We need a steady rest for customers with small bench lathes of 100 mm centre height. They turn long thin bars that spring away from the tool, and they face and bore the free end of bars too long to hang from the chuck. It should take bars from 3 to 45 mm, and anything up to 25 mm should go in from the operator's side. Reckon on 250 N of push at any one contact and 1 m/s at the bar's surface, with a drop of oil. It mustn't score a turned surface. People set it by feel, so they need to place each contact to about 0.05 mm by hand. One ordinary spanner should do all the locking and clamping.

The bed is fixed. The gap between the ways is 26 mm, centred under the spindle. The front way is flat. The rear way has a 90 degree ridge, 12 mm wide at the level of the flat and 4 mm high, centred 19 mm behind the spindle line. The ways are 15 to 22 mm thick, depending on the lathe, and we can clamp against their undersides. Bed length is precious, so take no more than 65 mm of it. On the tailstock side nothing should stick out more than 10 mm past the middle of the contacts, or the tool can't get close to the end of the bar. Keep it under 1.6 kg, because it gets lifted on and off all day.

We'd make 3,000 a year. We're a small foundry with a machine shop. We have no core-making, and nobody to spare for hand fitting, so the parts have to go together as they come off the machines.

# The design

**What the bar and the bed ask for**

The push is 250 N at one contact. I carry 300 N through the parts to leave some margin. It can point up, down or sideways, 100 mm above the bed. The contacts must close to a 3 mm bar, open past 45 mm, and sit within 10 mm of the tailstock-side face.

Three contacts at 120 degrees hold a bar of any diameter. Rollers would rub less, but they press chips into a finished surface and add three pins and bearings. I choose plain sliding fingers in brass C360, which is softer than a steel bar and runs with a drop of oil. Each point has a 120 degree angle, the widest that lets three fingers meet on the axis, with a 1 mm land at the tip.

**A ring the bar can enter**

A closed ring with a hinged top would be stiffer and would admit any bar, but it needs a second casting, a hinge and a latch. An open ring is one piece. I leave out the sector between the top finger and the operator's lower finger. The mouth is about 37 mm at its narrowest, between the rounded corners at the bore, so a 25 mm bar goes in once the fingers are backed off. Bars too large for the mouth go in endways.

The bore is 58 mm and the outside about 98 mm. That leaves 20 mm of ring, enough for a 16 mm washer on its 16.5 mm spot face. The ring is 23 mm thick.

The top finger loads the open ring hardest. The weakest section is at the rear lower finger, where the channel and bolt hole leave two strips of iron 12.7 mm thick. In-plane bending there is 300 N x 34 mm / 790 mm³ = 13 MPa. The finger pushes about 10 mm off the middle of that section, which adds 8 MPa, and direct pull adds 2 MPa. About 23 MPa is low for cast iron, which breaks above 100 MPa even in the weak grade EN-GJL-150.

**One bolt that locks the finger and feeds it**

Each finger is a 14 x 7 mm bar in a channel 14.1 mm wide, milled into the tailstock-side face, which I call the back. The channel is 10 mm deep: 7 mm for the finger and 3 mm for the lock bolt's head, which ends flush. The middle of the finger is then 6.5 mm from the back.

The finger needs a fine feed. A fixed nut beyond its outer end would have to clear the finger at full travel, 77 mm from the axis, on a bracket well outside the ring. Instead I put the feed thread in the lock bolt. The bolt passes through a slot in the finger 39 mm from the axis, and an M4 screw runs along the slot through a tapped cross hole. At 0.7 mm a turn, 0.05 mm is 26 degrees of knob.

An M4 hole through a plain 8 mm shank would leave only about 20 mm² of steel. So the bolt has an oblong shoulder in the slot, 12 x 8.2 mm, which keeps 37 mm² beside the hole, about the same as an M8 thread. The shoulder is 6.5 mm high against a 7 mm finger, so the head squeezes the finger and the shoulder never bottoms.

At 10 N m the nut pulls 10 / (0.2 x 0.008) = 6.2 kN. With friction of 0.1 on two faces the finger holds 1,250 N. The bolt carries 6,200 / 37 = 170 MPa. Someone will lean on the spanner, and 25 N m gives 420 MPa, so the bolt is 42CrMo4 hardened to 34 HRC, with a yield near 900 MPa. Two flats on the head, 13.9 mm apart, take the spanner's torque into the channel walls.

The slot gives 26.5 mm of travel before its inner end meets the shoulder. The fingers then stand open to 53 mm, and 6.5 mm of the screw is still in the bolt. The screw only pushes; the finger is slid back by hand. A captive screw would pull as well, but needs a retaining piece on each finger.

**Holding on to the bed**

The sole has a flat and a 90 degree groove for the ridge. The groove is 4.75 mm deep, so the 4 mm ridge cannot bottom. Under the bed, a steel plate has a 25 mm tongue in the gap and wings 38 mm across that bear on the undersides of the ways. A groove in the plate holds the hexagon of an M8 x 60 bolt, so one spanner on the top nut is enough.

A plate wider than the 26 mm gap both ways would have to slide on from the end of the bed, with the tailstock off. So the plate is only 25 mm along the bed. It drops through the gap endways, hanging on its bolt, and a quarter turn of the slack nut brings it crosswise. The tongue then hangs 22.5 mm below the sole, just clear of 22 mm ways. Lifting the nut draws the tongue into the gap, which keeps the plate from turning while the nut is tightened.

So short a plate needs a better steel than mild. If someone puts 25 N m on the nut, it pulls 15.6 kN, half to each wing, 12.6 mm out from the pressure of the bolt's head. That bends the plate at 7,800 N x 12.6 mm / 315 mm³ = 312 MPa. Mild steel yields at 235 MPa, C45 at about 340 MPa, so I use C45. A margin of 9% on a guessed torque doesn't show that the plate holds. It has to be ordered quenched and tempered, for 430 MPa or more, and the parts list says only C45 so far.

The bolt stands 32 mm from the back on a foot 50 mm long. That is inside the middle third, so its pull keeps the whole length of the sole in contact. It also puts the nut just in front of the pedestal, and a window about 30 mm wide behind it makes room for the spanner's head.

A sideways 300 N at 100 mm is 30 N m. The clamp resists with 6.2 kN x 19 mm = 118 N m.

**Making 3,000 without cores or fitting**

The frame is sand cast. Everything tapers one way from a parting on the back, 1 degree outside and 2 degrees in the window, so the window draws without a core. The back carries 2.5 mm of stock, and the sole 2.5 to 3.3 mm because of its draft. It is milled in three set-ups: back, front and sole. The clamp washer's seat is one flat along the foot, cut straight through the window. Paint goes on last, with working faces masked.

The fingers are sawn from brass flat drawn to 14 x 7 mm, so their sliding faces need no machining. The slot and point are milled and the end is drilled. The lock bolts are turned, milled on head and shoulder, cross-drilled and tapped in a jig, then hardened. The adjusting screws are turned from 10 mm free-cutting bar, which is also the knob's diameter. The plate is sawn from flat bar and milled on both sides. Nuts, washers and the clamp bolt are bought, all M8.

For assembly, a lock bolt goes through each finger's slot and the screw is run through the finger's end into the bolt. Each set is laid into its channel from the back, and washer and nut go on at the front. The plate and clamp bolt come up from below, with washer and nut on the foot.

**Check against the brief**

- Bars 3 to 45 mm: met. The closed lands stand 0.3 mm from the axis, and the fingers open to 53 mm.
- 25 mm bar from the operator's side: met, with a 37 mm mouth.
- 250 N at a contact: met by calculation at 300 N. The ring sees 23 MPa of over 100, the bolt 170 MPa of 900, the finger's rails 300 / 38.5 = 8 MPa where C360 yields above 100, and the grip is 1,250 N.
- 1 m/s without scoring: not shown. A finger set at 50 N with friction of 0.15 makes about 7.5 W at its tip; 250 N makes 37.5 W and puts 250 / (1 x 7) = 36 MPa on the land. That is far more than a plain bronze bush is given at this speed, so land and alloy must be worked out again, and tested, before release.
- 0.05 mm by hand: met for the feed, at 26 degrees of knob. How far tightening the lock nut shifts the finger is to be tested. If it is more than 0.05 mm, the bolt's 0.2 mm of play in its hole must shrink.
- One spanner: met, 13 mm throughout.
- Ways 15 to 22 mm thick: met. The bolt's thread serves from 13 mm up, and the plate can turn under ways of up to 22.5 mm.
- 65 mm of bed: met, 50 mm. The clamped plate lies wholly under the foot.
- 10 mm on the tailstock side: met, 6.5 mm.
- Under 1.6 kg: met, about 1.36 kg.
- Lifted on and off all day: met. The 25 mm plate drops through the 26 mm gap endways and turns crosswise under the ways, so the tailstock stays on. Four turns of the nut lower the 5 mm tongue out of the gap again.
- No cores, no hand fitting: met. The pattern draws one way, and each finger has 0.1 mm of play in its channel.

There are weak spots I accept. Going from the thinnest bar to the thickest takes about 30 turns of each knob. The lock nuts face the headstock.

The lock bolt's head can turn about a degree before its flats bear. With a finger far out, that swings the screw 0.7 mm at the finger's end, where the hole allows 0.4 mm, so the screw flexes a little. That stays open: flats 14 mm apart would halve the swing and bring it within the hole. Over-tightening can also mark the brass under the head: 25 N m presses 15,600 / 75 = 208 MPa on it. The brass needs a temper that stands this, or the nut a stated torque. The tips wear, but they can lose about 2 mm to the file and still reach a 3 mm bar, if the bevels are filed back with the land. With the land alone filed, the bevels meet first and the limit is 1.5 - 0.3 = 1.2 mm.

design.py (build123d, millimetres) builds the pieces and their assembly, and ends with product, the parts list, where each made piece names the folder of its shop programs. Its other words: bodies: what moves as one, the first standing still; joints: a tree, each at 0 in the pose drawn; after: joints that move first; holds_by: the pair that keeps a setting, or hand, or load; stops: copies that meet at the end of a range; followers: pushed along until they touch; order: each copy with the way it comes from, and how far; show: about six seconds of the product at work; stands: false if it is held, hung or bolted down; mounted: what a wall, door or bench holds; comes_out: pulls right out; pushed: stays until it is moved on; part_of: the larger machine; carries: the load of its use; yearly: how many are made in a year; spec: the ratings, loads, sizes and flows of such a product.

FILE: design.py
"""Fixed three-finger steady rest for a bench lathe of 100 centre height. It lies on its back: the work axis is z, the sole faces +x."""
from math import cos, radians, sin, tan

from build123d import *


# Frame; the cast outline is given at the parting, on the back
CENTRE_HEIGHT = 100
RING_D, BORE_D, RING_T = 98, 58, 23
HORN = 12.5  # from a finger's centre line to the open end of the ring
PEDESTAL_W = 57
FOOT_H, FOOT_L = 21, 50
WINDOW_H, WINDOW_W = 28, 30
DRAFT, WINDOW_DRAFT = 1, 2
CORNER_R, WINDOW_EDGE_R, EDGE_R = 3, 2, 1.5
STOCK = 2.5  # machining stock on back and sole
VEE_Y, VEE_W, VEE_ROOT = -19, 12, 2.5  # 90 degree groove for the bed's V-way, with a land of 2.5 or more outside it
VEE_DEPTH = (VEE_W - VEE_ROOT) / 2
FINGER_ANGLES = (180, 60, -60)
CHANNEL_W, CHANNEL_DEPTH = 14.1, 10
LOCK_R = 39  # work axis to lock bolt
LOCK_HOLE = 8.2
SEAT_D, SEAT_DEPTH = 16.5, 0.3  # spot face under each washer
CLAMP_Z, CLAMP_SEAT_H = 32, 20
CLAMP_HOLE = 9  # ISO 273 medium for M8
FLAT_W, RUNOUT_R = 18, 5.5  # the clamp washer's seat, one flat along the whole foot

# Finger, of drawn flat bar
SIDE_PLAY = 0.1
FINGER_L, FINGER_W, FINGER_T = 50.5, CHANNEL_W - SIDE_PLAY, 7
TIP_ANGLE, TIP_LAND = 120, 1
SLOT_FROM = 6.5
SLOT_W = 8.5  # passes a full M8 thread and clears the lock bolt's shoulder
SLOT_TO = 46
SCREW_HOLE = 4.8  # ISO 273 coarse for M4: the screw swings with the lock bolt's play
CAPACITY = 50  # largest work

# Adjusting screw, M4; 1.5 d of it is still in the lock bolt with the finger on its outer stop
SCREW_D, SCREW_PITCH, SCREW_L = 4, 0.7, 38.5
NECK_D, NECK_L = 6.5, 9
KNOB_D, KNOB_L = 10, 14.5  # diamond knurl
SCREW_CHAMFER = 0.5
END_PLAY = 0.02  # shoulder to finger
SCREW_THREAD_L = 36
ROOT_R = 0.4  # at the shoulders of screw and lock bolt

# Lock bolt, M8, hardened and tempered; its oblong shoulder keeps the M8's stress area beside the cross hole
BOLT_D, BOLT_PITCH, BOLT_CHAMFER = 8, 1.25, 0.9
LOCK_L = 29.5
LOCK_THREAD_L = 14
SHOULDER_L, SHOULDER_W, SHOULDER_H = 12, SLOT_W - 0.3, FINGER_T - 0.5  # lies in the slot
HEAD_D, HEAD_W, HEAD_T = 18, CHANNEL_W - 0.2, 3  # the flats key it in the channel

# Clamp plate
PLATE_L, PLATE_W, PLATE_T = 25, 38, 7  # drops endways through the 26 gap, then turns crosswise
TONGUE_W, TONGUE_H = 25, 5
GROOVE_W, GROOVE_DEPTH, GROOVE_CHAMFER = 13.2, 3.5, 0.5  # straight walls keep the 13 mm hexagon from turning

# ISO 4032 M8 nut, ISO 7089 M8 washer, ISO 4014 M8 x 60 bolt
HEX_AF, NUT_H = 13, 6.8
NUT_TURNS = (30, 0, 15)
WASHER_BORE, WASHER_D, WASHER_T = 8.4, 16, 1.6
CLAMP_L, CLAMP_THREAD_L, CLAMP_HEAD_H = 60, 22, 5.3
CLAMP_HANG = 31  # sole to bolt head, nut slack; the tongue then turns clear under ways 22 thick

FOOT_X = CENTRE_HEIGHT - FOOT_H
CLAMP_SEAT_X = CENTRE_HEIGHT - CLAMP_SEAT_H
CLAMP_HEAD_X = CENTRE_HEIGHT + CLAMP_HANG
PLATE_X = CENTRE_HEIGHT + TONGUE_H + PLATE_T
SEAT_Z = RING_T - SEAT_DEPTH
FINGER_Z = CHANNEL_DEPTH - FINGER_T
SCREW_Z = CHANNEL_DEPTH - FINGER_T / 2
STROKE = LOCK_R - SHOULDER_L / 2 - SLOT_FROM
CLAMP_NUT_RUN = CLAMP_SEAT_X - WASHER_T - (CLAMP_HEAD_X - CLAMP_L)
SCREW_RUN = LOCK_R + SHOULDER_L / 2 - (FINGER_L - SCREW_L)
LOCK_NUT_RUN = FINGER_Z + LOCK_L - SEAT_Z - WASHER_T
PLATE_DROP = CLAMP_HEAD_X - PLATE_X + GROOVE_DEPTH
CLAMP_DRAW = CLAMP_THREAD_L - CLAMP_NUT_RUN  # clamps ways 13 to 22 thick

ON_BASE = (Align.CENTER, Align.CENTER, Align.MIN)
FROM_LEFT = (Align.MIN, Align.CENTER)


def polar(radius, angle):
    return radius * cos(radians(angle)), radius * sin(radians(angle))


def casting():
    """The frame as it leaves the sand."""
    parting = Plane.XY.offset(-STOCK)
    top, side = FINGER_ANGLES[:2]
    sole_stock = STOCK + FOOT_L * tan(radians(DRAFT))
    with BuildPart() as iron:
        # Open ring and pedestal
        with BuildSketch(parting) as outline:
            Circle(RING_D / 2)
            Rectangle(CENTRE_HEIGHT + sole_stock, PEDESTAL_W, align=FROM_LEFT)
            Circle(BORE_D / 2, mode=Mode.SUBTRACT)
            with Locations(polar(HORN / sin(radians(top - side) / 2), (top + side) / 2)):
                Polygon((0, 0), polar(RING_D, side), polar(RING_D, top), align=None, mode=Mode.SUBTRACT)
            fillet(outline.vertices().filter_by(lambda v: v.X < FOOT_X and abs(v.Y) > 1), CORNER_R)
        extrude(amount=STOCK + RING_T, taper=DRAFT)
        # Window, closed by the foot
        with BuildSketch(parting), Locations((FOOT_X - WINDOW_H, 0)):
            RectangleRounded(WINDOW_H + FOOT_H / 2, WINDOW_W, CORNER_R, align=FROM_LEFT)
        extrude(amount=STOCK + RING_T, taper=-WINDOW_DRAFT, mode=Mode.SUBTRACT)
        fillet(iron.faces().sort_by(Axis.Z)[-1].inner_wires()[0].edges(), WINDOW_EDGE_R)
        with BuildSketch(parting), Locations((FOOT_X, 0)):
            Rectangle(FOOT_H + sole_stock, PEDESTAL_W, align=FROM_LEFT)
        extrude(amount=STOCK + FOOT_L, taper=DRAFT)
        # Blend into the foot, then round the front's edges
        front = iron.faces().filter_by(Plane.XY).sort_by(Axis.Z)[1]
        fillet(front.edges().group_by(Axis.X)[-1], CORNER_R)
        front, toe = iron.faces().filter_by(Plane.XY).sort_by(Axis.Z)[1:]
        rim = front.edges().filter_by(lambda e: abs(e.center().Y) > PEDESTAL_W / 2 - CORNER_R)
        fillet(rim + toe.edges().sort_by(Axis.X)[:3], EDGE_R)
    return iron.part


def make_frame():
    with BuildPart() as frame:
        add(casting())
        # Back and sole
        split(bisect_by=Plane.XY, keep=Keep.TOP)
        split(bisect_by=Plane.YZ.offset(CENTRE_HEIGHT), keep=Keep.BOTTOM)
        with BuildSketch(), Locations((CENTRE_HEIGHT - VEE_DEPTH / 2, VEE_Y)):
            Trapezoid(VEE_W, VEE_DEPTH, 45, rotation=90)
        extrude(amount=FOOT_L, mode=Mode.SUBTRACT)
        # Finger channels, lock bolt holes and washer seats
        with PolarLocations(LOCK_R, len(FINGER_ANGLES), FINGER_ANGLES[0]):
            Box(LOCK_R, CHANNEL_W, CHANNEL_DEPTH, align=ON_BASE, mode=Mode.SUBTRACT)
            Hole(LOCK_HOLE / 2)
            with Locations((0, 0, SEAT_Z)):
                Cylinder(SEAT_D / 2, WASHER_T, align=ON_BASE, mode=Mode.SUBTRACT)
        # Clamp washer seat and clamp bolt hole
        with BuildSketch(), Locations((CLAMP_SEAT_X - SEAT_D, 0)):
            RectangleRounded(SEAT_D, FLAT_W + 2 * RUNOUT_R, RUNOUT_R, align=FROM_LEFT)
        extrude(amount=FOOT_L, mode=Mode.SUBTRACT)
        with Locations(Plane.YZ.offset(CENTRE_HEIGHT)), Locations((0, CLAMP_Z)):
            Hole(CLAMP_HOLE / 2, FOOT_H)
    return frame.part


def finger_outline():
    """The bevels meet at the origin."""
    slope, land, flank = tan(radians(90 - TIP_ANGLE / 2)), TIP_LAND / 2, FINGER_W / 2
    half = [(land * slope, land), (flank * slope, flank), (FINGER_L, flank)]
    return [(x, -y) for x, y in half] + half[::-1]


def make_finger():
    with BuildPart() as finger:
        with BuildSketch():
            Polygon(*finger_outline(), align=None)
            with Locations(((SLOT_FROM + SLOT_TO) / 2, 0)):
                SlotOverall(SLOT_TO - SLOT_FROM, SLOT_W, mode=Mode.SUBTRACT)
        extrude(amount=FINGER_T)
        with Locations(Plane.YZ.offset(FINGER_L)), Locations((0, FINGER_T / 2)):
            Hole(SCREW_HOLE / 2, FINGER_L - SLOT_TO + SLOT_W / 2)
    return finger.part


def make_lock_bolt():
    """Clamps the finger; its tapped cross hole is the nut of the adjusting screw."""
    with BuildPart() as bolt:
        Cylinder(HEAD_D / 2, SHOULDER_H, align=ON_BASE)
        Cylinder(BOLT_D / 2, LOCK_L, align=ON_BASE)
        root, end = bolt.edges().filter_by(GeomType.CIRCLE).group_by(SortBy.RADIUS)[0].sort_by(Axis.Z)
        fillet(root, ROOT_R)
        chamfer(end, BOLT_CHAMFER)
        with BuildSketch():
            SlotOverall(SHOULDER_L, SHOULDER_W)
        extrude(amount=LOCK_L, mode=Mode.INTERSECT)
        with BuildSketch():
            Circle(HEAD_D / 2)
            Rectangle(HEAD_D, HEAD_W, mode=Mode.INTERSECT)
        extrude(amount=-HEAD_T)
        with Locations(Plane.YZ), Locations((0, FINGER_T / 2)):
            Hole(SCREW_D / 2)  # tapped M4
    return bolt.part


def make_adjusting_screw():
    """The shoulder that pushes the finger is at the origin."""
    with BuildPart() as screw:
        for d, z, length in ((SCREW_D, -SCREW_L, SCREW_L), (NECK_D, 0, NECK_L), (KNOB_D, NECK_L, KNOB_L)):
            with Locations((0, 0, z)):
                Cylinder(d / 2, length, align=ON_BASE)
        rims = screw.edges().filter_by(GeomType.CIRCLE)
        chamfer(rims.group_by(SortBy.RADIUS)[-1] + rims.group_by(Axis.Z)[0], SCREW_CHAMFER)
        steps = screw.faces().filter_by(Plane.XY).sort_by(Axis.Z)[1:3]
        fillet([step.inner_wires()[0].edge() for step in steps], ROOT_R)
    return screw.part


def make_clamp_plate():
    with BuildPart() as plate:
        Box(PLATE_W, PLATE_L, PLATE_T, align=ON_BASE)
        Box(TONGUE_W, PLATE_L, PLATE_T + TONGUE_H, align=ON_BASE)
        Box(PLATE_W, GROOVE_W, GROOVE_DEPTH, align=ON_BASE, mode=Mode.SUBTRACT)
        chamfer(plate.edges().filter_by(Axis.X).group_by(Axis.Z)[0].sort_by(Axis.Y)[1:3], GROOVE_CHAMFER)
        Hole(CLAMP_HOLE / 2)
    return plate.part


def hexagon(height):
    """A nut's or bolt head's hexagon with its corners turned off."""
    with BuildPart() as blank:
        corner = HEX_AF / 2 / cos(radians(30))
        with BuildSketch(Plane.XZ):
            drop = (corner - HEX_AF / 2) * tan(radians(30))
            Polygon((0, 0), (HEX_AF / 2, 0), (corner, drop), (corner, height - drop), (HEX_AF / 2, height), (0, height), align=None)
        revolve(axis=Axis.Z)
        with BuildSketch():
            RegularPolygon(corner, 6)
        extrude(amount=height, mode=Mode.INTERSECT)
    return blank.part


def make_nut():
    with BuildPart() as nut:
        add(hexagon(NUT_H))
        Hole(BOLT_D / 2)
    return nut.part


def make_washer():
    with BuildPart() as washer:
        Cylinder(WASHER_D / 2, WASHER_T, align=ON_BASE)
        Hole(WASHER_BORE / 2)
    return washer.part


def make_clamp_bolt():
    with BuildPart() as bolt:
        add(hexagon(CLAMP_HEAD_H))
        with Locations((0, 0, -CLAMP_L)):
            Cylinder(BOLT_D / 2, CLAMP_L, align=ON_BASE)
        chamfer(bolt.edges().sort_by(Axis.Z)[0], BOLT_CHAMFER)
    return bolt.part


if __name__ == "__main__":
    frame, finger, lock_bolt, screw = make_frame(), make_finger(), make_lock_bolt(), make_adjusting_screw()
    plate, clamp_bolt, nut, washer = make_clamp_plate(), make_clamp_bolt(), make_nut(), make_washer()
    spokes = [Rot(0, 0, angle) for angle in FINGER_ANGLES]
    assembly = Compound(children=[
        Location((0, 0, 0)) * frame,  # Frame-1
        *[spoke * Pos(0, 0, FINGER_Z) * finger for spoke in spokes],  # Finger
        *[spoke * Pos(LOCK_R, 0, FINGER_Z) * lock_bolt for spoke in spokes],  # Lock bolt
        *[spoke * Location((FINGER_L + END_PLAY, 0, SCREW_Z), (0, 90, 0)) * screw for spoke in spokes],  # Adjusting screw
        *[spoke * Pos(LOCK_R, 0, SEAT_Z) * washer for spoke in spokes],  # Washer
        *[spoke * Location((LOCK_R, 0, SEAT_Z + WASHER_T), (0, 0, turn)) * nut for spoke, turn in zip(spokes, NUT_TURNS)],  # Nut
        Location((PLATE_X, 0, CLAMP_Z), (0, -90, 0)) * plate,  # Clamp plate-1
        Location((CLAMP_HEAD_X, 0, CLAMP_Z), (0, 90, 0)) * clamp_bolt,  # Clamp bolt-1
        Location((CLAMP_SEAT_X, 0, CLAMP_Z), (0, -90, 0)) * washer,  # Washer-4
        Location((CLAMP_SEAT_X - WASHER_T, 0, CLAMP_Z), (0, -90, 0)) * nut,  # Nut-4
    ])

OUTWARD = {n: [*polar(1, angle), 0] for n, angle in enumerate(FINGER_ANGLES, 1)}
LOCK_AT = {n: [*polar(LOCK_R, angle), SCREW_Z] for n, angle in enumerate(FINGER_ANGLES, 1)}
CLAMP_AT = [CLAMP_SEAT_X, 0, CLAMP_Z]
FEED = SCREW_PITCH / 360
SLACKEN = 90
FINGER_LOAD, SETTING_LOAD, NUT_TORQUE = 300, 50, 10
OPEN_R, BAR_R, TIGHTEN = CAPACITY / 2, 8, 5 * 360


def each(joint, value):
    return {f"{joint} {n}": value for n in OUTWARD}


product = {
    "name": "Lathe steady rest",
    "yearly": 3000,
    "part_of": f"bench lathe of {CENTRE_HEIGHT} mm centre height",
    "stands": False,
    "mounted": ["Frame-1"],  # on the lathe's bed
    "pieces": {
        "Frame": {"folder": "frame", "material": "cast iron", "finish": "light grey paint"},
        "Finger": {"folder": "finger", "material": "brass C360", "finish": "brass"},
        "Lock bolt": {"folder": "lock_bolt", "material": "alloy steel 42CrMo4", "finish": "blackened steel", "threads": [
            {"male": True, "d": BOLT_D, "pitch": BOLT_PITCH, "from": [0, 0, LOCK_L], "to": [0, 0, LOCK_L - LOCK_THREAD_L]},
            {"male": False, "d": SCREW_D, "pitch": SCREW_PITCH, "from": [SHOULDER_L / 2, 0, FINGER_T / 2], "to": [-SHOULDER_L / 2, 0, FINGER_T / 2]}]},
        "Adjusting screw": {"folder": "adjusting_screw", "material": "free-cutting steel 11SMnPb30", "finish": "blackened steel", "threads": [
            {"male": True, "d": SCREW_D, "pitch": SCREW_PITCH, "from": [0, 0, SCREW_THREAD_L - SCREW_L], "to": [0, 0, -SCREW_L]}]},
        "Clamp plate": {"folder": "clamp_plate", "material": "steel C45", "finish": "blackened steel"},
        "Clamp bolt": {"bought": "hexagon bolt ISO 4014 M8 x 60, class 8.8", "material": "steel", "finish": "blackened steel", "threads": [
            {"male": True, "d": BOLT_D, "pitch": BOLT_PITCH, "from": [0, 0, CLAMP_THREAD_L - CLAMP_L], "to": [0, 0, -CLAMP_L]}]},
        "Nut": {"bought": "ISO4032 M8", "finish": "blackened steel"},
        "Washer": {"bought": "ISO7089 M8", "finish": "blackened steel"},
    },
    "bodies": {
        "frame": ["Frame-1"],  # with the lock bolts and washers, which float a little while their nuts are slack
        **{f"finger {n}": [f"Finger-{n}"] for n in OUTWARD},
        **{f"knob {n}": [f"Adjusting screw-{n}"] for n in OUTWARD},
        **{f"lock nut {n}": [f"Nut-{n}"] for n in OUTWARD},
        "clamp nut": ["Nut-4"], "clamp bolt": ["Clamp bolt-1"], "plate": ["Clamp plate-1"],
    },
    "joints": [
        *[{"name": f"lock {n}", "type": "screw", "on": "frame", "moves": f"lock nut {n}", "at": LOCK_AT[n], "axis": [0, 0, 1],
           "pitch": BOLT_PITCH, "range": [0, 360 * LOCK_NUT_RUN / BOLT_PITCH], "comes_out": True} for n in OUTWARD],
        *[{"name": f"knob {n}", "type": "screw", "on": "frame", "moves": f"knob {n}", "at": LOCK_AT[n], "axis": OUTWARD[n],
           "pitch": SCREW_PITCH, "range": [0, SCREW_RUN / FEED], "comes_out": True, "after": {f"lock {n}": SLACKEN}} for n in OUTWARD],
        *[{"name": f"finger {n}", "type": "slide", "on": "frame", "moves": f"finger {n}", "at": LOCK_AT[n], "axis": OUTWARD[n],
           "range": [0, STROKE], "after": {f"lock {n}": SLACKEN, f"knob {n}": STROKE / FEED},
           "holds_by": [f"Lock bolt-{n}", f"Finger-{n}"]} for n in OUTWARD],
        # Off the lathe, nut and bolt also slide in the foot; in use their pull keeps the nut on its washer
        {"name": "clamp nut", "type": "hinge", "on": "frame", "moves": "clamp nut", "at": CLAMP_AT, "axis": [1, 0, 0]},
        {"name": "draw", "type": "screw", "on": "clamp nut", "moves": "clamp bolt", "at": CLAMP_AT, "axis": [-1, 0, 0],
         "pitch": BOLT_PITCH, "range": [-360 * CLAMP_NUT_RUN / BOLT_PITCH, 360 * CLAMP_DRAW / BOLT_PITCH], "comes_out": True,
         "after": {"plate.slide": PLATE_DROP}},
        {"name": "plate", "type": "turn-slide", "on": "clamp bolt", "moves": "plate", "at": CLAMP_AT, "axis": [1, 0, 0],
         "range": [0, PLATE_DROP]},  # it stops turning on the bolt once its groove takes the head
    ],
    # A screw's shoulder pushes its finger in; the finger is slid back by hand
    "followers": [{"joint": f"finger {n}", "between": [f"Finger-{n}", f"Adjusting screw-{n}"], "pushed": True} for n in OUTWARD],
    "stops": [
        *[{"joint": f"finger {n}", "at": STROKE, "between": [f"Finger-{n}", f"Lock bolt-{n}"]} for n in OUTWARD],
        *[{"joint": f"finger {n}", "at": 0, "between": [f"Finger-{n}", f"Finger-{n % 3 + 1}"]} for n in OUTWARD],
        {"joint": "plate.slide", "at": 0, "between": ["Clamp plate-1", "Frame-1"]},
        {"joint": "plate.slide", "at": PLATE_DROP, "between": ["Clamp plate-1", "Clamp bolt-1"]},
    ],
    "order": [
        {"put": ["Frame-1"]},
        *[{"group": f"finger set {n}", "steps": [
            {"put": [f"Finger-{n}"]},
            {"put": [f"Lock bolt-{n}"], "from": [0, 0, -1], "travel": 35},
            {"put": [f"Adjusting screw-{n}"], "from": OUTWARD[n], "travel": 45}]} for n in OUTWARD],
        *[{"put": [f"@finger set {n}"], "from": [0, 0, -1], "travel": 40} for n in OUTWARD],
        {"put": [f"Washer-{n}" for n in OUTWARD], "from": [0, 0, 1], "travel": 30},
        {"put": [f"Nut-{n}" for n in OUTWARD], "from": [0, 0, 1], "travel": 30},
        {"put": ["Clamp plate-1"], "from": [1, 0, 0], "travel": 20},
        {"put": ["Clamp bolt-1"], "from": [1, 0, 0], "travel": 50},
        {"put": ["Washer-4"], "path": [[-15, 0, 0], [0, 0, 30]]},
        {"put": ["Nut-4"], "path": [[-15, 0, 0], [0, 0, 30]]},
    ],
    "show": [
        {"move": {"plate.slide": PLATE_DROP, **each("lock", SLACKEN), **each("knob", OPEN_R / FEED)}, "seconds": 1.5},
        {"move": {"clamp nut": 90, **each("finger", OPEN_R)}, "seconds": 0.8},
        {"move": {"clamp nut": 90 + TIGHTEN, "draw": TIGHTEN}, "seconds": 1},
        {"move": each("knob", BAR_R / FEED), "seconds": 2.2},
        {"move": each("lock", 0), "seconds": 0.6},
    ],
    "carries": [{"on": [f"Finger-{n}"], "newtons": FINGER_LOAD, "way": OUTWARD[n]} for n in OUTWARD],
    "spec": {
        "grams": 1360,
        "mates": [["Frame-1", "lathe bed, 90 degree V-way and flat"], ["Clamp plate-1", "lathe bed, gap between the ways"]],
        # Inward only, from the open position
        "work": [{"drive": f"knob {n}", "by": "finger", "out": f"finger {n}", "travel": STROKE, "newtons": SETTING_LOAD} for n in OUTWARD],
        "loads": [
            *[{"on": f"Finger-{n}", "newtons": FINGER_LOAD, "way": OUTWARD[n], "at": [0, 0, SCREW_Z]} for n in OUTWARD],
            *[{"joint": f"lock {n}", "newton_metres": NUT_TORQUE} for n in OUTWARD],
        ],
    },
}
